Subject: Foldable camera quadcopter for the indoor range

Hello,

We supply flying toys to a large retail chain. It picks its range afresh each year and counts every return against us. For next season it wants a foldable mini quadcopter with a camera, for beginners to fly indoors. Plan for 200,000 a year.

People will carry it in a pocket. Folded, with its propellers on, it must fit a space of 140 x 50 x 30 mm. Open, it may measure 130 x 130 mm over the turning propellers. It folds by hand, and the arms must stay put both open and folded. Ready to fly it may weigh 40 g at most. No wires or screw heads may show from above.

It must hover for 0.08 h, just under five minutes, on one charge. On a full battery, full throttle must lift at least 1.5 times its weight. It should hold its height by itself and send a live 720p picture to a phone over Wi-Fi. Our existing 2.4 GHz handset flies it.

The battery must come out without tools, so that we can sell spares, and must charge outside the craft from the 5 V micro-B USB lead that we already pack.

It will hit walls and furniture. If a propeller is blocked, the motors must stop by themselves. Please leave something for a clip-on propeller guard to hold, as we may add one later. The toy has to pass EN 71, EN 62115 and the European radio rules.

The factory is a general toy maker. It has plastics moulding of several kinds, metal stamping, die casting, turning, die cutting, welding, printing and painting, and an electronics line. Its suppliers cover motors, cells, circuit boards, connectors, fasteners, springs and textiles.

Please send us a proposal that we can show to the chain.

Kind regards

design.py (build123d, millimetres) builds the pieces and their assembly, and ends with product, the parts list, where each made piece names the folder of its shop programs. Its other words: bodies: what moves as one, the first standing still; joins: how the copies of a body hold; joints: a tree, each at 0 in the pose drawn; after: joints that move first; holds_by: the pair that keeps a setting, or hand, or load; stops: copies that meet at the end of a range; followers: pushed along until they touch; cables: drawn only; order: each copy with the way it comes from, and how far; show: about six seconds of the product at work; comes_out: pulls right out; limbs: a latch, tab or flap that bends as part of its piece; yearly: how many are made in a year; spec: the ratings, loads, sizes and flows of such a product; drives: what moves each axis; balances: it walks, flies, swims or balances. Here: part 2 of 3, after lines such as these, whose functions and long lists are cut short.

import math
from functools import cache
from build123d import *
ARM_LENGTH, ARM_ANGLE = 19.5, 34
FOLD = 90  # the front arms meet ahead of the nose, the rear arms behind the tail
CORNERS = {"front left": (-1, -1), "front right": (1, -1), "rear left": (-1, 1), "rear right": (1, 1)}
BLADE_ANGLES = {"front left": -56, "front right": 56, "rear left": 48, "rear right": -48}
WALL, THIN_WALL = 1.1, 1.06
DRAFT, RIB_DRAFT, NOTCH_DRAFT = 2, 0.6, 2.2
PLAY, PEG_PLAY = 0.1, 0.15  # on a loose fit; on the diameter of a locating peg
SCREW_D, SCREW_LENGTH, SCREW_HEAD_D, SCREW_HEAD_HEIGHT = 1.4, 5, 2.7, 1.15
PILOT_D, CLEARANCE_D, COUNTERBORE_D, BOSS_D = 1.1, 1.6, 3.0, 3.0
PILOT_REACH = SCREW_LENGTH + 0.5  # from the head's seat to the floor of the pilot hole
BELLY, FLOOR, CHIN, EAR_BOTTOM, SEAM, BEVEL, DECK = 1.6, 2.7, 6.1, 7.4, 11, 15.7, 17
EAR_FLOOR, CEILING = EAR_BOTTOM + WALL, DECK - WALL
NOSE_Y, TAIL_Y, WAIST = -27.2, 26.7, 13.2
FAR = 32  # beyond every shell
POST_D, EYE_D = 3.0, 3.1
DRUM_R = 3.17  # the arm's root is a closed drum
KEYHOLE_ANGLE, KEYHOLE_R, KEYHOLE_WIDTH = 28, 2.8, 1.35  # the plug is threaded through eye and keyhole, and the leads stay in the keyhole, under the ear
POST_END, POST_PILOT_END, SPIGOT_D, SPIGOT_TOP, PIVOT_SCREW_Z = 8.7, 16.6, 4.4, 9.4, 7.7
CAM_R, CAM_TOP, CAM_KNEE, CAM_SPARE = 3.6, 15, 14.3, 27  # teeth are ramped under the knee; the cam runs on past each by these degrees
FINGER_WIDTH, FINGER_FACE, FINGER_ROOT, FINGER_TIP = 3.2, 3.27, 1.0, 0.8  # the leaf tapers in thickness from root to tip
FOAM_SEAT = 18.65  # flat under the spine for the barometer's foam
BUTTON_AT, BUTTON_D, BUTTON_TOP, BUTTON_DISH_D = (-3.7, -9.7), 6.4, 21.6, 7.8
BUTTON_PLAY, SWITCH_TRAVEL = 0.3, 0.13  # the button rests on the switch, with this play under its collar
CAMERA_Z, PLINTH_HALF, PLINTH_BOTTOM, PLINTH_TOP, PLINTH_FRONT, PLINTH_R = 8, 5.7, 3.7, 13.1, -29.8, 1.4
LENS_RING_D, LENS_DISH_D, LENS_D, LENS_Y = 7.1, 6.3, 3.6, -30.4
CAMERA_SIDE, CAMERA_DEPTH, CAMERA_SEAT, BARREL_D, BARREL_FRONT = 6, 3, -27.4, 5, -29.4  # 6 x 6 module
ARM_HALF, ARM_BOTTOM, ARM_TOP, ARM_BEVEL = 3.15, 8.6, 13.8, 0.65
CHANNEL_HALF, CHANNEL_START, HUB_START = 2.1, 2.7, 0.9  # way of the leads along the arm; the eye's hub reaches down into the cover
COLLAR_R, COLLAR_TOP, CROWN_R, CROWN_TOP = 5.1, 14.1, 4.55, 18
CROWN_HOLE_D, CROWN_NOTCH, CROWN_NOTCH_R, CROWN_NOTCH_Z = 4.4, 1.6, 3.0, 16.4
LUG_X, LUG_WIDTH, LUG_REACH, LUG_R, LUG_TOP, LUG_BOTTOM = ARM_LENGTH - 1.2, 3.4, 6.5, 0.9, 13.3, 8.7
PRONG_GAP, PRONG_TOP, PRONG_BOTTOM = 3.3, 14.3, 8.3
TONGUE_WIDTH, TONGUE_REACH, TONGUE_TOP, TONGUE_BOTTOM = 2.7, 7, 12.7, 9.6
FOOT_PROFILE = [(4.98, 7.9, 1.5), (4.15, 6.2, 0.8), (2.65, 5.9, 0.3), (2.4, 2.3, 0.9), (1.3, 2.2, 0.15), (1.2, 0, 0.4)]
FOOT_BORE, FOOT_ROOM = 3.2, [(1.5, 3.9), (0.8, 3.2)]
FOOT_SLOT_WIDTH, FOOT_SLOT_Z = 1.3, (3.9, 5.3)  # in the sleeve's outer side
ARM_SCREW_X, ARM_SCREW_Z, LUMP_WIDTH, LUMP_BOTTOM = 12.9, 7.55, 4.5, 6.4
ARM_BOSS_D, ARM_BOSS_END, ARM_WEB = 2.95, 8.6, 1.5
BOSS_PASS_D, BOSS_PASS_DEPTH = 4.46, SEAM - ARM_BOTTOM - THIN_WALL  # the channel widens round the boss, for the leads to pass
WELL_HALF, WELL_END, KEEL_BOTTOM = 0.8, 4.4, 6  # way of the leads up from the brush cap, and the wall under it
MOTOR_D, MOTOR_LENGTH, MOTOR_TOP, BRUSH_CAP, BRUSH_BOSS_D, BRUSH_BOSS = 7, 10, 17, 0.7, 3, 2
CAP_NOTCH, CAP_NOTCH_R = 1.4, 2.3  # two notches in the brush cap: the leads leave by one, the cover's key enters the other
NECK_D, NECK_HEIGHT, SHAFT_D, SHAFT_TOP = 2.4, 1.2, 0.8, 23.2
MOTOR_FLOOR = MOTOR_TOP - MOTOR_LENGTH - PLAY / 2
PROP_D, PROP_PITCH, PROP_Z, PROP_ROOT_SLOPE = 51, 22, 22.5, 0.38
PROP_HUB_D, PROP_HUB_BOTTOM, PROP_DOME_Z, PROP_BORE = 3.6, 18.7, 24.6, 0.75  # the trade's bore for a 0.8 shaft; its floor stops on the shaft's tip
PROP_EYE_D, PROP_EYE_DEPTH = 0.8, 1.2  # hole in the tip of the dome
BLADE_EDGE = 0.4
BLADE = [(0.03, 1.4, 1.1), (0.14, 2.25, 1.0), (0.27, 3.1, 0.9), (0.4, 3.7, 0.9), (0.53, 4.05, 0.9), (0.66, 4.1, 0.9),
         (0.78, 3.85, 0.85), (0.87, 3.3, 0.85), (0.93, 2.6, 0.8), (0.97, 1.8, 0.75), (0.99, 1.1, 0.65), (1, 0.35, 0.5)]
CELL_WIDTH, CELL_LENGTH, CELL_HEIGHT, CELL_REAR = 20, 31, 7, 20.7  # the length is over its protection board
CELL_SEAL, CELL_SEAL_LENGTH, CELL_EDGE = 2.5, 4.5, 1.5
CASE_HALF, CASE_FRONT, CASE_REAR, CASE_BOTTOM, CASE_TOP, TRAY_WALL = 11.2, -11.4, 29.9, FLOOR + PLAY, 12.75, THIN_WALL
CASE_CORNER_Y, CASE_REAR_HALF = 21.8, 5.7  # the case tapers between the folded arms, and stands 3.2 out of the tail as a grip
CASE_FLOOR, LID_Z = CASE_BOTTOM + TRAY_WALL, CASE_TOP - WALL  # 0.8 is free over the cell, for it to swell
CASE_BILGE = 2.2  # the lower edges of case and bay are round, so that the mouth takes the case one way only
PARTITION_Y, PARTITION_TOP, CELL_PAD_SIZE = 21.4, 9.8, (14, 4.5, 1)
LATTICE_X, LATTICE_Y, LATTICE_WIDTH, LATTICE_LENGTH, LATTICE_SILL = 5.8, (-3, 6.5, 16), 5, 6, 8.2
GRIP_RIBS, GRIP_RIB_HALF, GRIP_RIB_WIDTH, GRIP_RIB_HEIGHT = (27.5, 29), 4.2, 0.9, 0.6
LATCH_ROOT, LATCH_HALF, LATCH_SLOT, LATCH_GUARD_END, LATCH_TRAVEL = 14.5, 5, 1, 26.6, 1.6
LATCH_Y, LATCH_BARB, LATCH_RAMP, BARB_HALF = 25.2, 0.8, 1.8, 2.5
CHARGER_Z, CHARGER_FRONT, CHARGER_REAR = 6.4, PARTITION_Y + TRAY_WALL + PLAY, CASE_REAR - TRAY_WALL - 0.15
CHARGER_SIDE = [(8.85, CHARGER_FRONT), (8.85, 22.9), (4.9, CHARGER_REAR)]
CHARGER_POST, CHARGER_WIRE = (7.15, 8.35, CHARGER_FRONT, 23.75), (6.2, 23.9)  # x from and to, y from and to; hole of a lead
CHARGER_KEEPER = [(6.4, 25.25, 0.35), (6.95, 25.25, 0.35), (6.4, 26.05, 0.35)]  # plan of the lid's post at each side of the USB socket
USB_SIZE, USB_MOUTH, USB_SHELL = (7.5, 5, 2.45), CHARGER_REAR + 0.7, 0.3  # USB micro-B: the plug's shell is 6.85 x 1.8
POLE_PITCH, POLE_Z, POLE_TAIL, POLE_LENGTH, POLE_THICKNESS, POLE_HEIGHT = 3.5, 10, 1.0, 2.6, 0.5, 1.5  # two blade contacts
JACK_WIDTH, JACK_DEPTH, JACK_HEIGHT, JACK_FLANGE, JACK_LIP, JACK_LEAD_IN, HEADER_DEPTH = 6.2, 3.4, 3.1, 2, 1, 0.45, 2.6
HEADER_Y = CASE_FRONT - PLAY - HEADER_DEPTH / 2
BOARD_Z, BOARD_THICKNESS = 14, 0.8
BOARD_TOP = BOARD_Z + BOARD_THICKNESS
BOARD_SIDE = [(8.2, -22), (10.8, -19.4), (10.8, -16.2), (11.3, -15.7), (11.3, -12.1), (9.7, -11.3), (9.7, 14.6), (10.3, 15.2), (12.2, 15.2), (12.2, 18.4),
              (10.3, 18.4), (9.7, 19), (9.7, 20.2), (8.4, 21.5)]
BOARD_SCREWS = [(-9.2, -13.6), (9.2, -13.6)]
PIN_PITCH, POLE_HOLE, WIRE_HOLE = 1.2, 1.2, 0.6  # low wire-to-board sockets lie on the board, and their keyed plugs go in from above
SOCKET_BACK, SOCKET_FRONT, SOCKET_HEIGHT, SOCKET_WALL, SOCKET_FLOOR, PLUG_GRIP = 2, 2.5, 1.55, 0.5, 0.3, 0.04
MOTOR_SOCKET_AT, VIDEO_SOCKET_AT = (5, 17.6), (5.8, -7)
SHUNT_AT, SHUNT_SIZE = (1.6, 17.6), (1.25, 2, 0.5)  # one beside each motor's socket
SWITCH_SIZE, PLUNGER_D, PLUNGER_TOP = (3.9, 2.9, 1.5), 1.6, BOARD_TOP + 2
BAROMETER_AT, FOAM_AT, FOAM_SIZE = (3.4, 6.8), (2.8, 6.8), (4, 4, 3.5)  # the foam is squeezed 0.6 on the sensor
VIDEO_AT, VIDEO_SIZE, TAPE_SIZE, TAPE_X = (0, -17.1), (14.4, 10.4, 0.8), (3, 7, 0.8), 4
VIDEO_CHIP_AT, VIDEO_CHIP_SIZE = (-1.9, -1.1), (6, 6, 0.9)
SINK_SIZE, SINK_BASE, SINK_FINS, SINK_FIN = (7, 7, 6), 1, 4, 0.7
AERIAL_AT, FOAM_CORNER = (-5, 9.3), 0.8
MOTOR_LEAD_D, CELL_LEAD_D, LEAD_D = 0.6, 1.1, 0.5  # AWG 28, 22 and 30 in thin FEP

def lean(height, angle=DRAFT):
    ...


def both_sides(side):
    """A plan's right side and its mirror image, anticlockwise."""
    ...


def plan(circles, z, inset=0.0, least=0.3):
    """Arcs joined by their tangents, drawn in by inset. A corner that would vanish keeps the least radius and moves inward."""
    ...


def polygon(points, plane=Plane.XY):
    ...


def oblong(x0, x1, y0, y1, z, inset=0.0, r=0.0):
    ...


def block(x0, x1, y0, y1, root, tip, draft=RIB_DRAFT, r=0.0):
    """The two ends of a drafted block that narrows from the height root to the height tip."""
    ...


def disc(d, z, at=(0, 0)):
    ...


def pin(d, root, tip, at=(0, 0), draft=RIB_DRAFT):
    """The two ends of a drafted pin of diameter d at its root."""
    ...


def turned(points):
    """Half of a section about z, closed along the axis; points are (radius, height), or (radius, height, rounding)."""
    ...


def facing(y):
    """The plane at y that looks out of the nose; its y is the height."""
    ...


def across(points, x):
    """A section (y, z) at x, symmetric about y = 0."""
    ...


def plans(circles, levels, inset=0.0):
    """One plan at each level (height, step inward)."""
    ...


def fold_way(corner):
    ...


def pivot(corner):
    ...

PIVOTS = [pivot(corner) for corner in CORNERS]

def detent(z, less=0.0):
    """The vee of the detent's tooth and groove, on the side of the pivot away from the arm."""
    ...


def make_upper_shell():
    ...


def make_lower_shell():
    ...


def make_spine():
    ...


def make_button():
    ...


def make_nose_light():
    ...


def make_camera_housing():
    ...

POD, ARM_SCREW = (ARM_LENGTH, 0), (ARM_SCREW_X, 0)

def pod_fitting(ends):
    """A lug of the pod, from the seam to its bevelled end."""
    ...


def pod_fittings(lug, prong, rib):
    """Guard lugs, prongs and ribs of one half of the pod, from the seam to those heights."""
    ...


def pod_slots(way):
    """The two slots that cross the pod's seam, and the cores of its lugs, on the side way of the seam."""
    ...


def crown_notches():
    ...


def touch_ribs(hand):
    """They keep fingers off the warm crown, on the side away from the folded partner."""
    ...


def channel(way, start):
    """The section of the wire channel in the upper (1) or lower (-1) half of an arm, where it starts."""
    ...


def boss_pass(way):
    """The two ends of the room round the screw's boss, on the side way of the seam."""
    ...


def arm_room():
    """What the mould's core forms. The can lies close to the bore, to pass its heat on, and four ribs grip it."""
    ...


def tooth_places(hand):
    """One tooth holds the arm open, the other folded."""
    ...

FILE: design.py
def detent_cam(hand):
    """It stands on the drum, inside the upper ear"""
    ends = [Vector(-3 * CAM_R, 0, ARM_TOP).rotate(Axis.Z, hand * angle) for angle in (CAM_SPARE, -FOLD / 2, -FOLD - CAM_SPARE)]
    tooth = [detent(ARM_TOP, CAM_R - DRUM_R + 0.05), detent(CAM_KNEE), detent(CAM_TOP)]
    with BuildPart() as cam:
        extrude(disc(2 * DRUM_R, ARM_TOP), amount=CAM_TOP - ARM_TOP)
        extrude(polygon([(0, 0, ARM_TOP), *ends]), amount=CAM_TOP - ARM_TOP, dir=(0, 0, 1), mode=Mode.INTERSECT)
        for place in tooth_places(hand):
            loft([place * section for section in tooth], ruled=True)
    return cam.part


def arm_beam(hand):
    """The upper half of an arm. hand 1 folds anticlockwise; the leads rise beside the post on the side away from the fold."""
    top_half, hub_end = ARM_HALF - lean(ARM_TOP - ARM_BEVEL - SEAM, NOTCH_DRAFT), ARM_BOTTOM + THIN_WALL + PLAY
    with BuildPart() as gap:  # between the prongs, down to the collar
        extrude(oblong(ARM_LENGTH, FAR, -PRONG_GAP / 2, PRONG_GAP / 2, SEAM), amount=CROWN_TOP - SEAM, taper=-1)
    with BuildPart() as fittings:
        add(pod_fittings(LUG_TOP, PRONG_TOP, ARM_TOP - 0.1))
        add(gap.part, mode=Mode.SUBTRACT)
    with BuildPart() as arm:
        loft(plans([(ARM_LENGTH, 0, ARM_HALF), (0, 0, ARM_HALF)],
                   [(SEAM, 0), (ARM_TOP - ARM_BEVEL, ARM_HALF - top_half), (ARM_TOP, ARM_HALF - top_half + ARM_BEVEL)]), ruled=True)
        extrude(disc(2 * DRUM_R, SEAM), amount=ARM_TOP - SEAM)
        revolve(Pos(*POD) * turned([(COLLAR_R, SEAM), (COLLAR_R - 0.1, COLLAR_TOP - 0.4), (CROWN_R + 0.1, COLLAR_TOP), (CROWN_R, CROWN_TOP, 0.3)]), Axis((*POD, 0), (0, 0, 1)))
        add([fittings.part, detent_cam(hand)])
        for rib in touch_ribs(hand):
            loft(rib, ruled=True)
        add(arm_room(), mode=Mode.SUBTRACT)
        # the crown: a hole for the bearing's neck and four cooling notches
        extrude(disc(CROWN_HOLE_D, MOTOR_TOP, POD), amount=CROWN_TOP - MOTOR_TOP, mode=Mode.SUBTRACT)
        for notch in crown_notches():
            loft(notch, ruled=True, mode=Mode.SUBTRACT)
        # hub, screw boss, and the web between them that carries a knock on the pod; the eye with its keyhole
        loft(block(HUB_START, CHANNEL_START, hand * (CHANNEL_HALF - PLAY), -hand * ARM_WEB / 2, SEAM, hub_end + 0.15, 4), ruled=True)
        loft(pin(ARM_BOSS_D, ARM_BOSS_END, ARM_TOP - 0.5, ARM_SCREW, -RIB_DRAFT), ruled=True)
        loft(block(HUB_START + 0.3, ARM_SCREW_X, -ARM_WEB / 2, ARM_WEB / 2, ARM_TOP - 0.5, hub_end), ruled=True)
        revolve(turned([(EYE_D / 2, hub_end), (EYE_D / 2, CAM_TOP - 0.3), (EYE_D / 2 + 0.3, CAM_TOP)]), Axis.Z, mode=Mode.SUBTRACT)
        keyhole = plan([(KEYHOLE_R, 0, KEYHOLE_WIDTH / 2), (0, 0, KEYHOLE_WIDTH / 2)], hub_end)
        extrude(Rot(0, 0, -hand * KEYHOLE_ANGLE) * keyhole, amount=ARM_TOP - hub_end, mode=Mode.SUBTRACT)
        extrude(disc(PILOT_D, ARM_BOSS_END, ARM_SCREW), amount=ARM_SCREW_Z + PILOT_REACH - ARM_BOSS_END, mode=Mode.SUBTRACT)
    return arm.part


def make_arm_a():
    return arm_beam(-1)


def make_arm_b():
    return arm_beam(1)


def cover_room():
    floor, r = ARM_BOTTOM + THIN_WALL, MOTOR_D / 2
    with BuildPart() as well:
        extrude(polygon([(ARM_LENGTH, MOTOR_FLOOR), (ARM_LENGTH, SEAM), (ARM_LENGTH - WELL_END - 0.1, SEAM), (ARM_LENGTH - WELL_END, MOTOR_FLOOR + 0.4),
                         (ARM_LENGTH - WELL_END + 0.4, MOTOR_FLOOR)], Plane.XZ), amount=ARM_HALF, both=True)
        extrude(across([(WELL_HALF, MOTOR_FLOOR - 1), (WELL_HALF + 0.1, MOTOR_FLOOR + 1), (WELL_HALF + 0.9, floor - 0.4), (WELL_HALF + 1, SEAM)], 0),
                amount=FAR, dir=(1, 0, 0), mode=Mode.INTERSECT)
    with BuildPart() as room:
        revolve(Pos(*POD) * turned([(r + 0.3, SEAM), (r + 0.1, SEAM - 0.3), (r + 0.05, MOTOR_FLOOR, 0.4), (FOOT_BORE / 2 + 0.3, MOTOR_FLOOR),
                                    (FOOT_BORE / 2, MOTOR_FLOOR - 0.3), *FOOT_ROOM]), Axis((*POD, 0), (0, 0, 1)))
        extrude(channel(-1, HUB_START - PLAY), amount=ARM_LENGTH - HUB_START, dir=(1, 0, 0))
        revolve(turned([(EYE_D / 2, floor), (EYE_D / 2, SEAM)]), Axis.Z)
        add(well.part)
        for ends in [*pod_slots(-1), boss_pass(-1)]:
            loft(ends, ruled=True)
    return room.part


def foot_slot(reach):
    """The two ends of the slot in the foot's sleeve, out to that distance from the motor."""
    half = FOOT_SLOT_WIDTH / 2
    return [Plane.YZ * end for end in block(-half, half, *FOOT_SLOT_Z, ARM_LENGTH + FOOT_BORE / 4, ARM_LENGTH + reach, -3, 0.3)]


def make_arm_cover():
    bevel, half = ARM_BEVEL - 0.2, TONGUE_WIDTH / 2
    inset = lean(SEAM - ARM_BOTTOM - bevel, NOTCH_DRAFT)
    with BuildPart() as cover:
        loft(plans([(ARM_LENGTH, 0, ARM_HALF), (0, 0, ARM_HALF)], [(SEAM, 0), (ARM_BOTTOM + bevel, inset), (ARM_BOTTOM, inset + bevel)]), ruled=True)
        loft(pin(2 * DRUM_R, SEAM, ARM_BOTTOM), ruled=True)
        revolve(Pos(*POD) * turned([(COLLAR_R, SEAM), *FOOT_PROFILE]), Axis((*POD, 0), (0, 0, 1)))
        add(pod_fittings(LUG_BOTTOM, PRONG_BOTTOM, LUG_BOTTOM - 0.4))
        # the tongue stands out between the prongs, and rises past the seam
        add([pod_fitting(block(ARM_LENGTH + COLLAR_R + PLAY, ARM_LENGTH + TONGUE_REACH, -half, half, SEAM, end, DRAFT, 0.5)) for end in (TONGUE_TOP, TONGUE_BOTTOM)])
        loft(plans([(*POD, LUMP_WIDTH / 2), (*ARM_SCREW, LUMP_WIDTH / 2)], [(ARM_BOTTOM + 0.5, -0.14), (LUMP_BOTTOM + 0.2, 0), (LUMP_BOTTOM, 0.2)]), ruled=True)
        keel = [(*POD, WELL_HALF + THIN_WALL), (ARM_LENGTH - WELL_END + 1, 0, WELL_HALF + THIN_WALL)]
        loft(plans(keel, [(LUMP_BOTTOM + 0.2, 0), (KEEL_BOTTOM, 0.6)]), ruled=True)
        add(cover_room(), mode=Mode.SUBTRACT)
        loft(foot_slot(FOOT_BORE), ruled=True, mode=Mode.SUBTRACT)
        # a key in the brush cap's notch takes the motor's torque; a recess for the lower ear's spigot
        key = CAP_NOTCH / 2 - PLAY
        loft(block(ARM_LENGTH + CAP_NOTCH_R + 0.15, ARM_LENGTH + MOTOR_D / 2 + 0.4, -key, key, MOTOR_FLOOR, MOTOR_FLOOR + BRUSH_CAP - PLAY, 5), ruled=True)
        extrude(disc(SPIGOT_D + PLAY, ARM_BOTTOM), amount=THIN_WALL, mode=Mode.SUBTRACT)
        # seat of the screw
        loft(pin(ARM_BOSS_D + 2 * PLAY, ARM_BOSS_END, SEAM, ARM_SCREW, -DRAFT), ruled=True, mode=Mode.SUBTRACT)
        extrude(disc(CLEARANCE_D, ARM_SCREW_Z, ARM_SCREW), amount=ARM_BOSS_END - ARM_SCREW_Z, mode=Mode.SUBTRACT)
        loft(pin(COUNTERBORE_D, LUMP_BOTTOM - 1, ARM_SCREW_Z, ARM_SCREW), ruled=True, mode=Mode.SUBTRACT)
    return cover.part


def blade_slope(r):
    return min(PROP_PITCH / (2 * math.pi * r), PROP_ROOT_SLOPE)


def blade_section(share, half, thickness, hand):
    """A flat-bottomed aerofoil, thickest behind its leading edge, which is the higher one."""
    r = share * PROP_D / 2

    def at(u, up):
        return Vector(r, hand * u * half, PROP_Z + u * half * blade_slope(r) + up - BLADE_EDGE / 2)

    hump = BLADE_EDGE + (thickness - BLADE_EDGE) * 4 / 3
    return Face(Wire([*Wire.make_polygon([at(-1, BLADE_EDGE), at(-1, 0), at(1, 0), at(1, BLADE_EDGE)], close=False).edges(),
                      Edge.make_bezier(at(1, BLADE_EDGE), at(0.95, hump), at(-0.7, hump), at(-1, BLADE_EDGE))]))


def propeller(hand):
    """hand 1 turns anticlockwise seen from above, -1 clockwise."""
    r = PROP_HUB_D / 2
    with BuildPart() as blade:
        loft([blade_section(*row, hand) for row in BLADE])
    with BuildPart() as prop:
        with BuildSketch(Plane.XZ):
            with BuildLine():
                Polyline((r, PROP_DOME_Z), (r, PROP_Z - 1), (r - 0.15, PROP_HUB_BOTTOM + 0.2), (r - 0.35, PROP_HUB_BOTTOM), (0, PROP_HUB_BOTTOM), (0, PROP_DOME_Z + r))
                RadiusArc((0, PROP_DOME_Z + r), (r, PROP_DOME_Z), r)
            make_face()
        revolve(axis=Axis.Z, mode=Mode.ADD)
        with PolarLocations(0, 2, start_angle=0):
            add(blade.part)
        revolve(turned([(PROP_BORE / 2 + 0.3, PROP_HUB_BOTTOM), (PROP_BORE / 2, PROP_HUB_BOTTOM + 0.3), (PROP_BORE / 2, SHAFT_TOP)]), Axis.Z, mode=Mode.SUBTRACT)
        loft(pin(PROP_EYE_D, PROP_DOME_Z + r, PROP_DOME_Z + r - PROP_EYE_DEPTH, draft=DRAFT), ruled=True, mode=Mode.SUBTRACT)
    return prop.part


def make_propeller_a():
    return propeller(-1)


def make_propeller_b():
    return propeller(1)


# ---------------------------------------------------------------- battery
def case_outline(z, inset=0.0):
    r = 0.9
    side = [(CASE_HALF - r, CASE_FRONT + r, r), (CASE_HALF - r, CASE_CORNER_Y - 0.3, r), (CASE_REAR_HALF - 0.5, CASE_REAR - r, r)]
    return plan(both_sides(side), z, inset, 0.1)


def case_section(inset=0.0):
    """What rounds the case's two long lower edges."""
    half = CASE_HALF + 0.05
    return facing(CASE_FRONT - 1) * oblong(-half, half, CASE_BOTTOM - 0.05, FAR, 0, inset, CASE_BILGE)


def lattice(z, rows=LATTICE_Y):
    return [oblong(x - LATTICE_WIDTH / 2, x + LATTICE_WIDTH / 2, y - LATTICE_LENGTH / 2, y + LATTICE_LENGTH / 2, z, 0, 0.6)
            for x in (-LATTICE_X, LATTICE_X) for y in rows]


def grip_ribs(root, way):
    return [block(-GRIP_RIB_HALF, GRIP_RIB_HALF, y - GRIP_RIB_WIDTH / 2, y + GRIP_RIB_WIDTH / 2, root, root + way * GRIP_RIB_HEIGHT, 12, 0.4) for y in GRIP_RIBS]


def charger_posts(root, tip):
    """The charge board is held between these, of the lid, and the tray's own posts."""
    x0, x1, y0, y1 = CHARGER_POST
    return [block(side * x0, side * x1, y0, y1, root, tip) for side in (-1, 1)]


def charger_keepers(root, tip):
    """They keep the board down on its ledges when the USB plug is pushed or levered."""
    return [plans([(side * x, y, r) for x, y, r in CHARGER_KEEPER[::side]], [(root, 0), (tip, lean(tip - root, RIB_DRAFT))]) for side in (-1, 1)]


def tray_room():
    with BuildPart() as room:
        loft([case_outline(CASE_FLOOR, TRAY_WALL + 0.075), case_outline(LID_Z, TRAY_WALL)], ruled=True)
        extrude(case_section(TRAY_WALL), amount=FAR - CASE_FRONT, dir=(0, 1, 0), mode=Mode.INTERSECT)
        for y in LATTICE_Y:
            loft(block(-CASE_HALF - 1, CASE_HALF + 1, y - LATTICE_LENGTH / 2, y + LATTICE_LENGTH / 2, LID_Z, LATTICE_SILL, 3), ruled=True)
        half = JACK_WIDTH / 2 + PLAY / 2 + lean(JACK_HEIGHT, 3)
        loft(block(-half, half, CASE_FRONT - 1, CASE_FRONT + 2, LID_Z, POLE_Z - JACK_HEIGHT / 2, 3), ruled=True)
        # the rim is lowered under the latch, and notched for the USB socket
        loft(block(-CASE_HALF, CASE_HALF, LATCH_GUARD_END, CASE_REAR + 1, LID_Z, LID_Z - LATCH_TRAVEL, 3), ruled=True)
        sill = CHARGER_Z + BOARD_THICKNESS - PLAY
        half = USB_SIZE[0] / 2 + PLAY + lean(LID_Z - sill, 3)
        loft(block(-half, half, CASE_REAR - 2, CASE_REAR + 1, LID_Z, sill, 3), ruled=True)
    return room.part


def make_battery_tray():
    with BuildPart() as tray:
        loft([case_outline(CASE_BOTTOM, 0.085), case_outline(LID_Z)], ruled=True)
        extrude(case_section(), amount=FAR - CASE_FRONT, dir=(0, 1, 0), mode=Mode.INTERSECT)
        add(tray_room(), mode=Mode.SUBTRACT)
        # a wall between cell and charge board takes the push of the USB plug; the board lies on two posts and two ledges
        loft(block(1 - CASE_HALF, CASE_HALF - 1, PARTITION_Y, PARTITION_Y + TRAY_WALL + 0.05, CASE_FLOOR, PARTITION_TOP), ruled=True)
        x0, x1, _, y1 = CHARGER_POST
        for side in (-1, 1):
            loft(block(side * x0, side * x1, PARTITION_Y + 0.5, y1, CASE_FLOOR, CHARGER_Z), ruled=True)
            loft(block(side * (USB_SIZE[0] / 2), side * (USB_SIZE[0] / 2 + TRAY_WALL), CHARGER_REAR - 0.5, CASE_REAR - 0.5, CASE_FLOOR, CHARGER_Z), ruled=True)
        extrude(lattice(CASE_BOTTOM), amount=TRAY_WALL, mode=Mode.SUBTRACT)
        for ends in grip_ribs(CASE_BOTTOM, -1):
            loft(ends, ruled=True)
    return tray.part


def latch_slots():
    """They free the tongue, between two guards that end short of its ribs."""
    def slot(side):
        points = [(LATCH_HALF, LATCH_ROOT), (LATCH_HALF + LATCH_SLOT, LATCH_ROOT), (LATCH_HALF + LATCH_SLOT, LATCH_GUARD_END), (CASE_HALF, LATCH_GUARD_END),
                  (CASE_HALF, CASE_REAR + 1), (LATCH_HALF, CASE_REAR + 1)]
        outline = polygon([(side * x, y, LID_Z) for x, y in points[::side]])
        return outline.fillet_2d(LATCH_SLOT * 0.4, outline.vertices().group_by(Axis.Y)[0])

    return [slot(side) for side in (-1, 1)]


def make_battery_lid():
    inside = CASE_HALF - TRAY_WALL - PLAY, CASE_FRONT + TRAY_WALL + PLAY
    with BuildPart() as lid:
        extrude(case_outline(LID_Z), amount=WALL)
        chamfer(lid.edges().group_by(Axis.Z)[-1].sort_by(Axis.Y)[0], 0.5)  # leads into the bay
        extrude(lattice(LID_Z, LATTICE_Y[:2]) + latch_slots(), amount=WALL, dir=(0, 0, 1), mode=Mode.SUBTRACT)
        barb = [(LATCH_Y - 0.4 - LATCH_RAMP, CASE_TOP), (LATCH_Y, CASE_TOP), (LATCH_Y, CASE_TOP + LATCH_BARB), (LATCH_Y - 0.4, CASE_TOP + LATCH_BARB)]
        extrude(polygon(barb, Plane.YZ), amount=BARB_HALF, both=True)
        over_board = CHARGER_Z + BOARD_THICKNESS + PLAY / 2
        for ends in grip_ribs(CASE_TOP, 1) + charger_posts(LID_Z, over_board) + charger_keepers(LID_Z, over_board):
            loft(ends, ruled=True)
        # two lugs keep the jack's flange against the front wall, and two in the corners locate the lid for welding
        for side in (-1, 1):
            behind = CASE_FRONT + JACK_FLANGE
            loft(block(side * (JACK_WIDTH / 2 + PLAY), side * (JACK_WIDTH / 2 + JACK_LIP + 0.9), behind, behind + 1.25, LID_Z, POLE_Z - JACK_HEIGHT / 2), ruled=True)
            loft(block(side * inside[0], side * (inside[0] - 1.2), inside[1], inside[1] + 1.2, LID_Z, LID_Z - 1.5, 8), ruled=True)
    return lid.part


def make_charge_board():
    with BuildPart() as board:
        with BuildSketch():
            Polygon(*both_sides(CHARGER_SIDE), align=None)
            with Locations(*both_sides([CHARGER_WIRE])):
                Circle(WIRE_HOLE / 2, mode=Mode.SUBTRACT)
        extrude(amount=BOARD_THICKNESS)
    return board.part


def sheet(size):
    with BuildPart() as pad:
        with BuildSketch():
            RectangleRounded(*size[:2], FOAM_CORNER)
        extrude(amount=size[2])
    return pad.part


def make_cell_pad():
    return sheet(CELL_PAD_SIZE)


def make_barometer_foam():
    return sheet(FOAM_SIZE)


def make_video_tape():
    return sheet(TAPE_SIZE)


# ---------------------------------------------------------------- flight board
def socket_place(corner):
    """Each motor's socket lies on top of the board, and its leads leave towards the arm."""
    sx, sy = CORNERS[corner]
    return Pos(sx * MOTOR_SOCKET_AT[0], sy * MOTOR_SOCKET_AT[1], BOARD_TOP) * Rot(0, 0, sx * 90)


VIDEO_SOCKET = Pos(*VIDEO_SOCKET_AT, BOARD_TOP)


def pin_row(poles, pitch=PIN_PITCH):
    return [(k - (poles - 1) / 2) * pitch for k in range(poles)]


def spot(place, x=0.0, y=0.0, z=0.0):
    return (place * Pos(x, y, z)).position


def make_flight_board():
    with BuildPart() as board:
        with BuildSketch():
            Polygon(*both_sides(BOARD_SIDE), align=None)
            with Locations(*BOARD_SCREWS):
                Circle(CLEARANCE_D / 2, mode=Mode.SUBTRACT)
            with Locations(*((x, HEADER_Y) for x in pin_row(2, POLE_PITCH))):
                Circle(POLE_HOLE / 2, mode=Mode.SUBTRACT)
            with Locations(AERIAL_AT):
                Circle(WIRE_HOLE / 2, mode=Mode.SUBTRACT)
        extrude(amount=BOARD_THICKNESS)
    return board.part


# ---------------------------------------------------------------- bought parts
def socket_half(poles):
    return (poles - 1) * PIN_PITCH / 2 + 1.5


def plug_body(poles, grip=0.0):
    half, height = socket_half(poles) - SOCKET_WALL + grip / 2, SOCKET_HEIGHT - SOCKET_FLOOR
    with BuildPart() as plug:
        extrude(oblong(-half, half, SOCKET_WALL - SOCKET_FRONT - grip / 2, SOCKET_BACK - SOCKET_WALL + grip / 2, SOCKET_FLOOR), amount=height)
        extrude(oblong(0.5 - half, half - 0.5, -SOCKET_FRONT, 0, SOCKET_FLOOR), amount=height)  # its nose keys it, and the leads leave there
    return plug.part


def socket(poles):
    half = socket_half(poles)
    with BuildPart() as housing:
        extrude(oblong(-half, half, -SOCKET_FRONT, SOCKET_BACK, 0), amount=SOCKET_HEIGHT)
        add(plug_body(poles), mode=Mode.SUBTRACT)
    return housing.part

def make_motor_socket():
    return socket(2)


def make_motor_plug():
    return plug_body(2, PLUG_GRIP)


def make_video_socket():
    return socket(4)


def make_video_plug():
    return plug_body(4, PLUG_GRIP)


def pole_section(x, play=0.0):
    return facing(0) * oblong(x - POLE_THICKNESS / 2, x + POLE_THICKNESS / 2, POLE_Z - POLE_HEIGHT / 2, POLE_Z + POLE_HEIGHT / 2, 0, -play)


def make_battery_header():
    bottom = POLE_Z - JACK_HEIGHT / 2
    with BuildPart() as header:
        extrude(oblong(-JACK_WIDTH / 2, JACK_WIDTH / 2, -HEADER_DEPTH / 2, HEADER_DEPTH / 2, bottom), amount=BOARD_Z - bottom)
        for x in pin_row(2, POLE_PITCH):
            extrude(oblong(x - POLE_THICKNESS / 2, x + POLE_THICKNESS / 2, -POLE_TAIL / 2, POLE_TAIL / 2, BOARD_Z), amount=BOARD_THICKNESS + 0.3)
            extrude(pole_section(x), amount=-HEADER_DEPTH / 2 - POLE_LENGTH)
        chamfer(header.edges().group_by(Axis.Y)[-1], 0.18)
    return header.part


def make_battery_jack():
    with BuildPart() as jack:
        extrude(oblong(-JACK_WIDTH / 2, JACK_WIDTH / 2, 0, JACK_DEPTH, POLE_Z - JACK_HEIGHT / 2), amount=JACK_HEIGHT)
        extrude(oblong(-JACK_WIDTH / 2 - JACK_LIP, JACK_WIDTH / 2 + JACK_LIP, TRAY_WALL + PLAY, JACK_FLANGE, POLE_Z - JACK_HEIGHT / 2), amount=JACK_HEIGHT)
        for x in pin_row(2, POLE_PITCH):
            extrude(pole_section(x, PLAY * 1.5), amount=-POLE_LENGTH - 0.2, mode=Mode.SUBTRACT)
            loft([pole_section(x, PLAY * 1.5 + JACK_LEAD_IN), Pos(0, 2 * JACK_LEAD_IN) * pole_section(x, PLAY * 1.5)], ruled=True, mode=Mode.SUBTRACT)
    return jack.part


def make_usb_socket():
    """The origin is the middle of its mouth's lower edge."""
    width, depth, height = USB_SIZE
    with BuildPart() as usb:
        extrude(facing(0) * oblong(-width / 2, width / 2, 0, height, 0, 0, 0.6), amount=depth)
        extrude(facing(0) * oblong(-width / 2, width / 2, 0, height, 0, USB_SHELL, 0.6), amount=3.6, mode=Mode.SUBTRACT)
        extrude(facing(-0.8) * oblong(-2.5, 2.5, 1.2, 1.8, 0), amount=2.8)  # tongue with the contacts
    return usb.part


def make_cell():
    with BuildPart() as cell:
        Box(CELL_WIDTH, CELL_LENGTH, CELL_HEIGHT, align=(Align.CENTER, Align.MAX, Align.MIN))
        fillet(cell.edges().filter_by(Axis.Y), CELL_EDGE)
        # the sealed end, on which the protection board lies
        extrude(oblong(-CELL_WIDTH / 2, CELL_WIDTH / 2, -CELL_LENGTH, CELL_SEAL_LENGTH - CELL_LENGTH, CELL_SEAL), amount=CELL_HEIGHT, mode=Mode.SUBTRACT)
    return cell.part


def make_motor_shunt():
    with BuildPart() as shunt:
        Box(*SHUNT_SIZE, align=(Align.CENTER, Align.CENTER, Align.MIN))
    return shunt.part


def make_switch_body():
    with BuildPart() as body:
        Box(*SWITCH_SIZE, align=(Align.CENTER, Align.CENTER, Align.MIN))
        extrude(disc(PLUNGER_D + PLAY, SWITCH_SIZE[2]), amount=-0.5 - SWITCH_TRAVEL, mode=Mode.SUBTRACT)
    return body.part


def make_switch_plunger():
    with BuildPart() as plunger:
        extrude(disc(PLUNGER_D, SWITCH_SIZE[2] - 0.5), amount=PLUNGER_TOP - BOARD_TOP - SWITCH_SIZE[2] + 0.5)
    return plunger.part


def make_camera_module():
    half = CAMERA_SIDE / 2
    with BuildPart() as module:
        extrude(facing(CAMERA_SEAT) * oblong(-half, half, CAMERA_Z - half, CAMERA_Z + half, 0), amount=-CAMERA_DEPTH)
        extrude(facing(CAMERA_SEAT) * disc(BARREL_D, 0, (0, CAMERA_Z)), amount=CAMERA_SEAT - BARREL_FRONT)
    return module.part


def make_camera_lens():
    with BuildPart() as lens:
        extrude(facing(BARREL_FRONT) * disc(LENS_D, 0, (0, CAMERA_Z)), amount=BARREL_FRONT - LENS_Y + 0.4)
        fillet(lens.edges().sort_by(Axis.Y)[0], 0.9)
    return lens.part


def make_video_module():
    width, length, thickness = VIDEO_SIZE
    with BuildPart() as module:
        extrude(oblong(-width / 2, width / 2, -length / 2, length / 2, 0, 0, 2), amount=thickness)
        with Locations((*VIDEO_CHIP_AT, thickness)):
            Box(*VIDEO_CHIP_SIZE, align=(Align.CENTER, Align.CENTER, Align.MIN))
        extrude(oblong(-5.2, -2, 2.4, 4.9, thickness), amount=0.8)  # crystal
        extrude(oblong(1.9, 6.3, -4.4, -2.2, thickness), amount=1.1)  # socket of the camera's flex
    return module.part


def make_heat_sink():
    width, length, height = SINK_SIZE
    with BuildPart() as sink:
        Box(width, length, SINK_BASE, align=(Align.CENTER, Align.CENTER, Align.MIN))
        with GridLocations((width - SINK_FIN) / (SINK_FINS - 1), 0, SINK_FINS, 1):
            Box(SINK_FIN, length, height, align=(Align.CENTER, Align.CENTER, Align.MIN))
    return sink.part


CAN_END, CAN_BORE = BRUSH_CAP - MOTOR_LENGTH, 6.3


def make_motor_stator():
    """Can, bearing neck and tubular magnet; the origin is the middle of the can's front face."""
    r, bore = MOTOR_D / 2, SHAFT_D / 2 + 0.02
    with BuildPart() as stator:
        revolve(polygon([(bore, NECK_HEIGHT), (NECK_D / 2 - 0.2, NECK_HEIGHT), (NECK_D / 2, NECK_HEIGHT - 0.2), (NECK_D / 2, 0), (r - 0.3, 0), (r, -0.3), (r, CAN_END),
                         (CAN_BORE / 2, CAN_END), (CAN_BORE / 2, -0.5), (2.45, -0.5), (2.45, CAN_END + 0.8), (bore, CAN_END + 0.8)], Plane.XZ), Axis.Z)
    return stator.part


def make_motor_cap():
    r, end, boss = MOTOR_D / 2, -MOTOR_LENGTH, BRUSH_BOSS_D / 2
    with BuildPart() as cap:
        revolve(turned([(0.8, end - BRUSH_BOSS + 0.5), (0.8, CAN_END + 0.2), (CAN_BORE / 2, CAN_END + 0.2), (CAN_BORE / 2, CAN_END), (r, CAN_END), (r, end + 0.3), (r - 0.3, end),
                        (boss, end), (boss, end - BRUSH_BOSS + 0.3), (boss - 0.3, end - BRUSH_BOSS)]), Axis.Z)
        for side in (-1, 1):
            extrude(oblong(side * CAP_NOTCH_R, side * r, -CAP_NOTCH / 2, CAP_NOTCH / 2, end), amount=BRUSH_CAP, mode=Mode.SUBTRACT)
    return cap.part


def make_motor_rotor():
    """Shaft, commutator and the self-supporting coil."""
    tip = SHAFT_TOP - MOTOR_TOP
    with BuildPart() as rotor:
        revolve(turned([(SHAFT_D / 2 - 0.1, tip), (SHAFT_D / 2, tip - 0.1), (SHAFT_D / 2, CAN_END + 0.7), (2.6, CAN_END + 0.7), (2.6, -0.7), (3, -0.7), (3, CAN_END + 0.35),
                        (0.65, CAN_END + 0.35), (0.65, 0.52 - MOTOR_LENGTH - BRUSH_BOSS)]), Axis.Z)
    return rotor.part


def make_screw():
    r, head = SCREW_D / 2, SCREW_HEAD_D / 2
    with BuildPart() as screw:
        revolve(turned([(head - 0.4, SCREW_HEAD_HEIGHT), (head, 0.65), (head, 0), (r, 0), (r, 1.1 - SCREW_LENGTH), (0.15, -SCREW_LENGTH)]), Axis.Z)
        with BuildSketch(Plane.XY.offset(SCREW_HEAD_HEIGHT)):
            Rectangle(1.5, 0.35)
            Rectangle(0.35, 1.5)
        extrude(amount=-0.7, mode=Mode.SUBTRACT)
    return screw.part


# ---------------------------------------------------------------- assembly
def motor_place(corner):
    return pivot(corner) * Pos(*POD, MOTOR_TOP)


def propeller_place(corner):
    return Pos(spot(pivot(corner), *POD)) * Rot(0, 0, BLADE_ANGLES[corner])


CLOCKWISE, ANTICLOCKWISE = ("front right", "rear left"), ("front left", "rear right")
FROM_BELOW = Rot(180, 0, 0)
VIDEO_Z = FLOOR + TAPE_SIZE[2]
VIDEO_TOP = VIDEO_Z + VIDEO_SIZE[2]

if __name__ == "__main__":
    arm_a, arm_b, cover, screw = make_arm_a(), make_arm_b(), make_arm_cover(), make_screw()
    stator, rotor, prop_a, prop_b = make_motor_stator(), make_motor_rotor(), make_propeller_a(), make_propeller_b()
    brush_cap, motor_socket, motor_plug, tape = make_motor_cap(), make_motor_socket(), make_motor_plug(), make_video_tape()
    shunt = make_motor_shunt()
    assembly = Compound(children=[
        Location() * make_lower_shell(),  # Lower shell-1
        Location() * make_upper_shell(),  # Upper shell-1
        Location() * make_spine(),  # Spine-1
        Pos(*BUTTON_AT) * make_button(),  # Power button-1
        Location() * make_nose_light(),  # Nose light window-1
        Location() * make_camera_housing(),  # Camera housing-1
        Location() * make_camera_module(),  # Camera module-1
        Location() * make_camera_lens(),  # Camera lens-1
        *[pivot(corner) * arm_a for corner in CLOCKWISE],  # Arm A
        *[pivot(corner) * arm_b for corner in ANTICLOCKWISE],  # Arm B
        *[place * cover for place in PIVOTS],  # Arm cover
        *[motor_place(corner) * stator for corner in CLOCKWISE],  # Motor A stator
        *[motor_place(corner) * brush_cap for corner in CLOCKWISE],  # Motor A brush cap
        *[motor_place(corner) * rotor for corner in CLOCKWISE],  # Motor A rotor
        *[motor_place(corner) * stator for corner in ANTICLOCKWISE],  # Motor B stator
        *[motor_place(corner) * brush_cap for corner in ANTICLOCKWISE],  # Motor B brush cap
        *[motor_place(corner) * rotor for corner in ANTICLOCKWISE],  # Motor B rotor
        *[propeller_place(corner) * prop_a for corner in CLOCKWISE],  # Propeller A
        *[propeller_place(corner) * prop_b for corner in ANTICLOCKWISE],  # Propeller B
        *[place * Pos(*ARM_SCREW, ARM_SCREW_Z) * FROM_BELOW * screw for place in PIVOTS],  # Arm screw
        *[place * Pos(0, 0, PIVOT_SCREW_Z) * FROM_BELOW * screw for place in PIVOTS],  # Pivot screw
        *[Pos(*at, BOARD_TOP) * screw for at in BOARD_SCREWS],  # Board screw
        Pos(0, 0, BOARD_Z) * make_flight_board(),  # Flight board-1
        *[socket_place(corner) * motor_socket for corner in CORNERS],  # Motor socket
        *[socket_place(corner) * motor_plug for corner in CORNERS],  # Motor plug
        *[Pos(sx * SHUNT_AT[0], sy * SHUNT_AT[1], BOARD_TOP) * shunt for sx, sy in CORNERS.values()],  # Motor shunt
        VIDEO_SOCKET * make_video_socket(),  # Video socket-1
        VIDEO_SOCKET * make_video_plug(),  # Video plug-1
        Pos(0, HEADER_Y) * make_battery_header(),  # Battery header-1
        Pos(*BUTTON_AT, BOARD_TOP) * make_switch_body(),  # Power switch-1
        Pos(*BUTTON_AT, BOARD_TOP) * make_switch_plunger(),  # Switch plunger-1
        Pos(*FOAM_AT, FOAM_SEAT - FOAM_SIZE[2]) * make_barometer_foam(),  # Barometer foam-1
        *[Pos(side * TAPE_X, VIDEO_AT[1], FLOOR) * tape for side in (-1, 1)],  # Video module tape
        Pos(*VIDEO_AT, VIDEO_Z) * make_video_module(),  # Video module-1
        Pos(*VIDEO_AT, VIDEO_TOP) * Pos(*VIDEO_CHIP_AT, VIDEO_CHIP_SIZE[2]) * make_heat_sink(),  # Video heat sink-1
        Location() * make_battery_tray(),  # Battery tray-1
        Location() * make_battery_lid(),  # Battery lid-1
        Pos(0, CELL_REAR, CASE_FLOOR) * make_cell(),  # Cell-1
        Pos(0, CELL_REAR, (CASE_FLOOR + PARTITION_TOP) / 2) * Rot(-90, 0, 0) * make_cell_pad(),  # Cell pad-1
        Pos(0, 0, CHARGER_Z) * make_charge_board(),  # Charge board-1
        Pos(0, USB_MOUTH, CHARGER_Z + BOARD_THICKNESS) * make_usb_socket(),  # USB socket-1
        Pos(0, CASE_FRONT) * make_battery_jack(),  # Battery jack-1
    ])


# ---------------------------------------------------------------- product
NUMBER = {corner: k + 1 for k, corner in enumerate(CORNERS)}
UP, DOWN = [0, 0, 1], [0, 0, -1]


def rotor_copy(kind, corner):
    """The name of a corner's arm, stator, rotor or propeller."""
    hand, group = ("A", CLOCKWISE) if corner in CLOCKWISE else ("B", ANTICLOCKWISE)
    return f"{kind.format(hand)}-{group.index(corner) + 1}"


def arm_of(corner):
    return rotor_copy("Arm {}", corner)


def stator_of(corner):
    return rotor_copy("Motor {} stator", corner)


def brush_cap_of(corner):
    return rotor_copy("Motor {} brush cap", corner)


def rotor_of(corner):
    return rotor_copy("Motor {} rotor", corner)


def propeller_of(corner):
    return rotor_copy("Propeller {}", corner)


def copies(name, count):
    return [f"{name}-{k + 1}" for k in range(count)]


def xyz(point):
    return [round(v, 3) for v in point]


def heading(place, x, y, z):
    return xyz((spot(place, x, y, z) - spot(place)).normalized())


def motor_lead(corner, pole):
    """From the brush cap up the pod's well, along the arm beside its web, up through the keyhole, round the post inside the upper ear and into the plug.
    It is longest with the arm open; folding gives 4 of slack, which bows out beside the board."""
    sx, sy = CORNERS[corner]
    arm, hand, plug = pivot(corner), fold_way(corner), socket_place(corner)
    k = pole if sx * sy < 0 else 1 - pole  # 1 for the lead that lies on the other, and outside it round the post
    pitch = MOTOR_LEAD_D + 0.05
    y, z, r = pitch * (0.5 - k), SEAM - 0.3 + pitch * k, KEYHOLE_R - pitch * (1 - k)
    rise, low, high = ARM_LENGTH - WELL_END + 0.35, MOTOR_FLOOR + 0.33, (CAM_TOP + CEILING) / 2

    def round_post(body, angle, height, climb):
        turn = arm * Rot(0, 0, hand * angle)
        return [body, xyz(spot(turn, r, 0, height)), heading(turn, 0, hand * math.cos(math.radians(climb)), math.sin(math.radians(climb)))]

    in_arm = [((ARM_LENGTH - CAP_NOTCH_R, y, low), (-1, 0, 0)), ((rise + 0.85, y, low), (-1, 0, 0)), ((rise, y, low + 0.85), UP), ((rise, y, low + 2), UP),
              ((ARM_SCREW_X + 1.3, 1.4, z - 0.1), (-1, 0.55, 0.35)), ((ARM_SCREW_X, (ARM_BOSS_D + BOSS_PASS_D) / 4, z), (-1, 0, 0)),
              ((ARM_SCREW_X - 2, 1.4, z), (-1, 0, 0)), ((CHANNEL_START + 1.8, 1.4, z), (-1, 0, 0))]
    through = [[f"{corner} arm", xyz(spot(arm, a, -hand * b, c)), heading(arm, u, -hand * v, w)] for (a, b, c), (u, v, w) in in_arm]
    through += [round_post(f"{corner} arm", -KEYHOLE_ANGLE, ARM_TOP - 0.6, 80), round_post("body", 70, high, 0)]
    through.append(["body", xyz((sx * (12.3 + pitch * (0.5 - k) * 0.7), sy * (20.9 - pitch * (0.5 - k) * 0.7), high)), xyz((-sx * 0.7, -sy * 0.75, 0))])
    through.append(["body", xyz(spot(plug, pin_row(2, pitch)[pole], -SOCKET_FRONT, PLUG_AXIS)), heading(plug, 0, 1, 0)])
    colours = ("red", "blue") if corner in CLOCKWISE else ("black", "white")
    return {"d": MOTOR_LEAD_D, "finish": f"{colours[pole]} plastic", "through": through}


def video_lead(pole):
    """Supply, ground and two serial lines, between the front sockets, round the board's front edge, over the heat sink and down to the video module."""
    x, colour = pin_row(4)[pole], ("red", "black", "yellow", "white")[pole]
    lane, bend, r, over, middle = 1.5 + x / 2, BOARD_SIDE[0][1] + 0.4, 1.7, BOARD_TOP + 1.65, BOARD_Z + BOARD_THICKNESS / 2
    return wire(LEAD_D, f"{colour} plastic", (spot(VIDEO_SOCKET, x, -SOCKET_FRONT, PLUG_AXIS), (0, -1, 0)), ((3.9 + x * 0.8, -12.2 - x * 0.3, over), (-0.8, -1, 0.1)),
                ((lane, -16.2, over), (0, -1, 0)), ((lane, bend, middle + r), (0, -1, 0)), ((lane, bend - r, middle), DOWN), ((lane, bend, middle - r), (0.4, 1, 0)),
                ((lane + 2.2, bend + 4, SEAM + 0.6), (0.4, 0.5, -1)), ((4.2 + x * 0.8, VIDEO_AT[1] + 1, VIDEO_TOP), DOWN))


def battery_lead(d, side, *way):
    return {"d": d, "finish": "red plastic" if side > 0 else "black plastic",
            "through": [["battery", xyz((side * x, y, z)), xyz((side * u, v, w))] for (x, y, z), (u, v, w) in way]}


def cell_lead(side):
    """From the protection board to the back of the jack."""
    back, lane = CASE_FRONT + JACK_DEPTH, CELL_REAR - CELL_LENGTH + CELL_SEAL_LENGTH - 0.7
    return battery_lead(CELL_LEAD_D, side, ((8, lane, CASE_FLOOR + CELL_SEAL), (-0.3, 0, 1)), ((4.6, lane, POLE_Z), (-1, 0, 0)), ((POLE_PITCH / 2, back, POLE_Z), (-0.6, -1, 0)))


def charge_lead(side):
    """From the charge board over the partition, and along the cell's rounded edge to its protection board."""
    edge, high = CELL_WIDTH / 2 - 0.2, CASE_FLOOR + CELL_HEIGHT + 0.4
    return battery_lead(LEAD_D, side, ((*CHARGER_WIRE, CHARGER_Z + BOARD_THICKNESS), UP), ((6.3, 23.2, PARTITION_TOP + 0.4), (0.3, -1, 1)), ((8.2, CELL_REAR, high), (1, -1, 0.1)),
                        ((edge, CELL_REAR - 3.5, high), (0, -1, 0)), ((edge, -5, high), (0, -1, 0)), ((edge - 0.8, -8, CASE_FLOOR + CELL_SEAL), DOWN))


def wire(d, finish, *way):
    return {"d": d, "finish": finish, "through": [["body", xyz(at), xyz(to)] for at, to in way]}


PLUG_AXIS = (SOCKET_FLOOR + SOCKET_HEIGHT) / 2
BLACK, GLOSS, GREY = "#2e2e30 plastic", "#1c1c1e plastic", "#58585b plastic"
MOTOR = "coreless motor 7 x 12, 3.7 V, 66000 rpm, stall 3 A, shaft 0.8, side leads, "
CAMERA = "camera module 720p 6 x 6 with flex"
SWITCH = "tactile switch 3.9 x 2.9 x 2, 1.6 N, 12 V 50 mA"
BATTERY = ["Battery tray-1", "Battery lid-1", "Cell-1", "Cell pad-1", "Battery jack-1", "Charge board-1", "USB socket-1"]
ROTOR_RPM, FINGER_BEND, LATCH_BEND = 24500, 3.6, 6.1
OPEN = {f"{corner} fold": 0 for corner in CORNERS}
FOLDED = {f"{corner} fold": fold_way(corner) * FOLD for corner in CORNERS}
# Folded, each propeller is turned to lie fore and aft
STOWED = {f"{corner} rotor": -BLADE_ANGLES[corner] for corner in CORNERS}


def spin(turns):
    return {f"{corner} rotor": (-360 if corner in CLOCKWISE else 360) * turns for corner in CORNERS}


def finger_limb(corner):
    """The leaf presses with 0.8 N, takes 2.5 N (26 MPa) to lift, and holds the arm with 14 mN m."""
    place = pivot(corner)
    points = [spot(place, -r, side * (FINGER_WIDTH / 2 + 0.1)) for r in (FINGER_FACE - 0.1, FINGER_FACE + FINGER_ROOT) for side in (-1, 1)]
    low, high = [min(p.X for p in points), min(p.Y for p in points), EAR_FLOOR + 0.1], [max(p.X for p in points), max(p.Y for p in points), CAM_TOP + 0.1]
    return {"name": f"{corner} detent", "of": "Lower shell-1", "box": [xyz(low), xyz(high)], "at": xyz(spot(place, -FINGER_FACE - FINGER_ROOT / 2, 0, low[2])),
            "axis": heading(place, 0, -1, 0), "range": [0, FINGER_BEND]}


product = {
    "name": "Foldable mini camera quadcopter",
    "yearly": 200000,
    "pieces": {
        "Lower shell": {"folder": "lower_shell", "material": "ABS", "finish": BLACK},
        "Upper shell": {"folder": "upper_shell", "material": "ABS", "finish": BLACK},
        "Spine": {"folder": "spine", "material": "ABS", "finish": "#38383a plastic"},
        "Power button": {"folder": "power_button", "material": "ABS", "finish": BLACK},
        "Nose light window": {"folder": "nose_light", "material": "PC", "finish": GLOSS},
        "Camera housing": {"folder": "camera_housing", "material": "ABS", "finish": GLOSS},
        "Arm A": {"folder": "arm_a", "material": "ABS", "finish": BLACK},
        "Arm B": {"folder": "arm_b", "material": "ABS", "finish": BLACK},
        "Arm cover": {"folder": "arm_cover", "material": "ABS", "finish": BLACK},
        "Propeller A": {"folder": "propeller_a", "material": "PP", "finish": GREY},
        "Propeller B": {"folder": "propeller_b", "material": "PP", "finish": GREY},
        "Battery tray": {"folder": "battery_tray", "material": "ABS", "finish": BLACK},
        "Battery lid": {"folder": "battery_lid", "material": "ABS", "finish": BLACK},
        "Cell pad": {"folder": "cell_pad", "material": "foam", "finish": "black foam"},
        "Barometer foam": {"folder": "barometer_foam", "material": "foam", "finish": "black foam"},
        "Video module tape": {"folder": "video_tape", "material": "foam", "finish": "white foam"},
        "Flight board": {"folder": "flight_board", "material": "FR4", "finish": "green plastic"},
        "Charge board": {"folder": "charge_board", "material": "FR4", "finish": "green plastic"},
        "Motor A stator": {"bought": MOTOR + "clockwise", "material": "steel", "finish": "nickel", "grams": 1.55},
        "Motor A brush cap": {"bought": MOTOR + "clockwise", "material": "PA6", "finish": "black plastic", "grams": 0.05},
        "Motor A rotor": {"bought": MOTOR + "clockwise", "material": "steel", "finish": "copper", "grams": 0.4},
        "Motor B stator": {"bought": MOTOR + "anticlockwise", "material": "steel", "finish": "nickel", "grams": 1.55},
        "Motor B brush cap": {"bought": MOTOR + "anticlockwise", "material": "PA6", "finish": "black plastic", "grams": 0.05},
        "Motor B rotor": {"bought": MOTOR + "anticlockwise", "material": "steel", "finish": "copper", "grams": 0.4},
        "Camera module": {"bought": CAMERA, "material": "PC", "finish": "black plastic", "grams": 0.4},
        "Camera lens": {"bought": CAMERA, "material": "PC", "finish": "#1d2a4a plastic", "grams": 0.02},
        "Video module": {"bought": "Wi-Fi video module 720p, 3 to 4.2 V 0.8 W, with wire aerial", "material": "FR4", "finish": "blue plastic", "grams": 1.2},
        "Video heat sink": {"bought": "heat sink 7 x 7 x 6 with thermal tape", "material": "aluminium", "finish": "aluminium", "grams": 0.4},
        "USB socket": {"bought": "USB micro-B socket, surface mount", "material": "steel", "finish": "nickel", "grams": 0.2},
        "Cell": {"bought": "LiPo pouch cell 702030, 3.7 V 0.3 Ah 30C, with protection board and thermistor", "material": "aluminium", "finish": "aluminium", "grams": 8.0},
        "Battery jack": {"bought": "battery jack, 2 spring contacts for blades at 3.5 pitch, 8 A", "material": "PA6", "finish": "white plastic", "grams": 0.12},
        "Battery header": {"bought": "battery header, right angle, 2 blades at 3.5 pitch, 8 A", "material": "PA6", "finish": "black plastic", "grams": 0.15},
        "Motor socket": {"bought": "wire-to-board socket, 1.2 pitch, 2 poles, 3 A", "material": "PA6", "finish": "white plastic", "grams": 0.03},
        "Motor plug": {"bought": "wire-to-board plug, 1.2 pitch, 2 poles, 3 A on AWG 28", "material": "PA6", "finish": "black plastic", "grams": 0.02},
        "Motor shunt": {"bought": "current-sensing resistor 0805, 0.02 ohm 0.5 W", "material": "steel", "finish": "black plastic", "grams": 0.01},
        "Video socket": {"bought": "wire-to-board socket, 1.2 pitch, 4 poles", "material": "PA6", "finish": "white plastic", "grams": 0.05},
        "Video plug": {"bought": "wire-to-board plug, 1.2 pitch, 4 poles", "material": "PA6", "finish": "black plastic", "grams": 0.04},
        "Power switch": {"bought": SWITCH, "material": "PA6", "finish": "steel", "grams": 0.04},
        "Switch plunger": {"bought": SWITCH, "material": "PA6", "finish": "black plastic", "grams": 0.01},
        **{name: {"bought": f"TAPPING {SCREW_D}x{SCREW_LENGTH}", "finish": "blackened steel"} for name in ("Arm screw", "Pivot screw", "Board screw")},
    },
    "bodies": {
        "body": ["Lower shell-1", "Upper shell-1"],
        **{f"{corner} arm": [arm_of(corner), f"Arm cover-{k}", f"Arm screw-{k}", stator_of(corner), brush_cap_of(corner)] for corner, k in NUMBER.items()},
        **{f"{corner} propeller": [rotor_of(corner), propeller_of(corner)] for corner in CORNERS},
        "button": ["Power button-1"],
        "plunger": ["Switch plunger-1"],
        "battery": BATTERY,
    },
    "joins": [
        *([stator_of(corner), arm_of(corner), "press"] for corner in CORNERS),  # the ribs centre it; crown and cover shut it in, and the cover's key takes its torque
        *([propeller_of(corner), rotor_of(corner), "press"] for corner in CORNERS),
        *([piece, "Upper shell-1", "snap"] for piece in ("Spine-1", "Nose light window-1")),
        ["Camera module-1", "Camera housing-1", "glue"],
        *([piece, "Flight board-1", "solder"] for piece in [*copies("Motor socket", 4), "Video socket-1", "Battery header-1", "Power switch-1", *copies("Motor shunt", 4)]),
        # a plug holds in its socket by its friction lock, and is pulled out by hand
        *([f"Motor plug-{k}", f"Motor socket-{k}", "press"] for k in NUMBER.values()),
        ["Video plug-1", "Video socket-1", "press"],
        ["Barometer foam-1", "Spine-1", "glue"],  # open-cell, stuck by its top only: its dry face presses on the sensor, and air passes through it
        *([tape, piece, "glue"] for tape in copies("Video module tape", 2) for piece in ("Lower shell-1", "Video module-1")),
        ["Video heat sink-1", "Video module-1", "glue"],
        ["Battery lid-1", "Battery tray-1", "weld"],  # ultrasonic, along the rim; the energy director melts flat and is left out
        ["Cell-1", "Battery tray-1", "glue"],  # transfer tape
        ["Cell pad-1", "Cell-1", "glue"],
        ["USB socket-1", "Charge board-1", "solder"],
    ],
    "joints": [
        *({"name": f"{corner} fold", "type": "hinge", "on": "body", "moves": f"{corner} arm", "at": xyz(spot(pivot(corner), z=SEAM)), "axis": UP,
           "range": sorted([0, fold_way(corner) * FOLD]), "holds_by": [f"{corner} detent", arm_of(corner)]} for corner in CORNERS),
        *({"name": f"{corner} rotor", "type": "hinge", "on": f"{corner} arm", "moves": f"{corner} propeller", "at": xyz(spot(motor_place(corner))), "axis": UP}
          for corner in CORNERS),
        {"name": "button", "type": "slide", "on": "body", "moves": "button", "at": [*BUTTON_AT, BUTTON_TOP], "axis": DOWN, "range": [-BUTTON_PLAY, SWITCH_TRAVEL]},
        {"name": "switch", "type": "slide", "on": "body", "moves": "plunger", "at": [*BUTTON_AT, PLUNGER_TOP], "axis": DOWN, "range": [0, SWITCH_TRAVEL],
         "holds_by": ["Power switch-1", "Switch plunger-1"]},  # the dome inside the switch lifts plunger and button
        {"name": "battery", "type": "slide", "on": "body", "moves": "battery", "at": [0, CASE_REAR, POLE_Z], "axis": [0, 1, 0], "range": [0, TAIL_Y - CASE_FRONT + 1],
         "comes_out": True, "after": {"battery latch": LATCH_BEND}, "holds_by": ["battery latch", "Upper shell-1"]},
    ],
    "limbs": [
        *(finger_limb(corner) for corner in CORNERS),
        {"name": "battery latch", "of": "Battery lid-1", "at": [0, LATCH_ROOT + 0.5, (LID_Z + CASE_TOP) / 2], "axis": [-1, 0, 0], "range": [0, LATCH_BEND],
         "box": [[-LATCH_HALF - 0.3, LATCH_ROOT + 0.5, LID_Z - 0.1], [LATCH_HALF + 0.3, CASE_REAR + 0.2, CASE_TOP + LATCH_BARB + 0.2]]},
    ],
    "followers": [
        *({"joint": f"{corner} detent", "between": [f"{corner} detent", arm_of(corner)], "toward": -1} for corner in CORNERS),
        {"joint": "switch", "between": ["Switch plunger-1", "Power button-1"], "toward": -1},
    ],
    "stops": [*({"joint": f"{corner} fold", "at": at, "between": [arm_of(corner), "Upper shell-1"]} for corner in CORNERS for at in (0, fold_way(corner) * FOLD)),
              {"joint": "battery latch", "at": LATCH_BEND, "between": ["battery latch", "Battery tray-1"]}],
    # Direct drive, 1.23 ohm and 0.52 mN m an ampere. Hover takes 0.45 mN m and 0.94 A at 19400 rpm. The warm coil loses 1.3 W, which leaves through the crown's
    # notches and the pod's wall in the rotor's wash: the can reaches 74 to 79 C in a flight of 5 minutes.
    # Full throttle lifts 1.73 times the weight on a full cell (0.83 mN m, 1.7 A), and 1.3 times at half charge with warm coils
    "drives": [{"joint": f"{corner} rotor", "by": [stator_of(corner), rotor_of(corner)], "rated": 0.0005, "peak": 0.00093, "speed": ROTOR_RPM * 6} for corner in CORNERS],
    "balances": True,
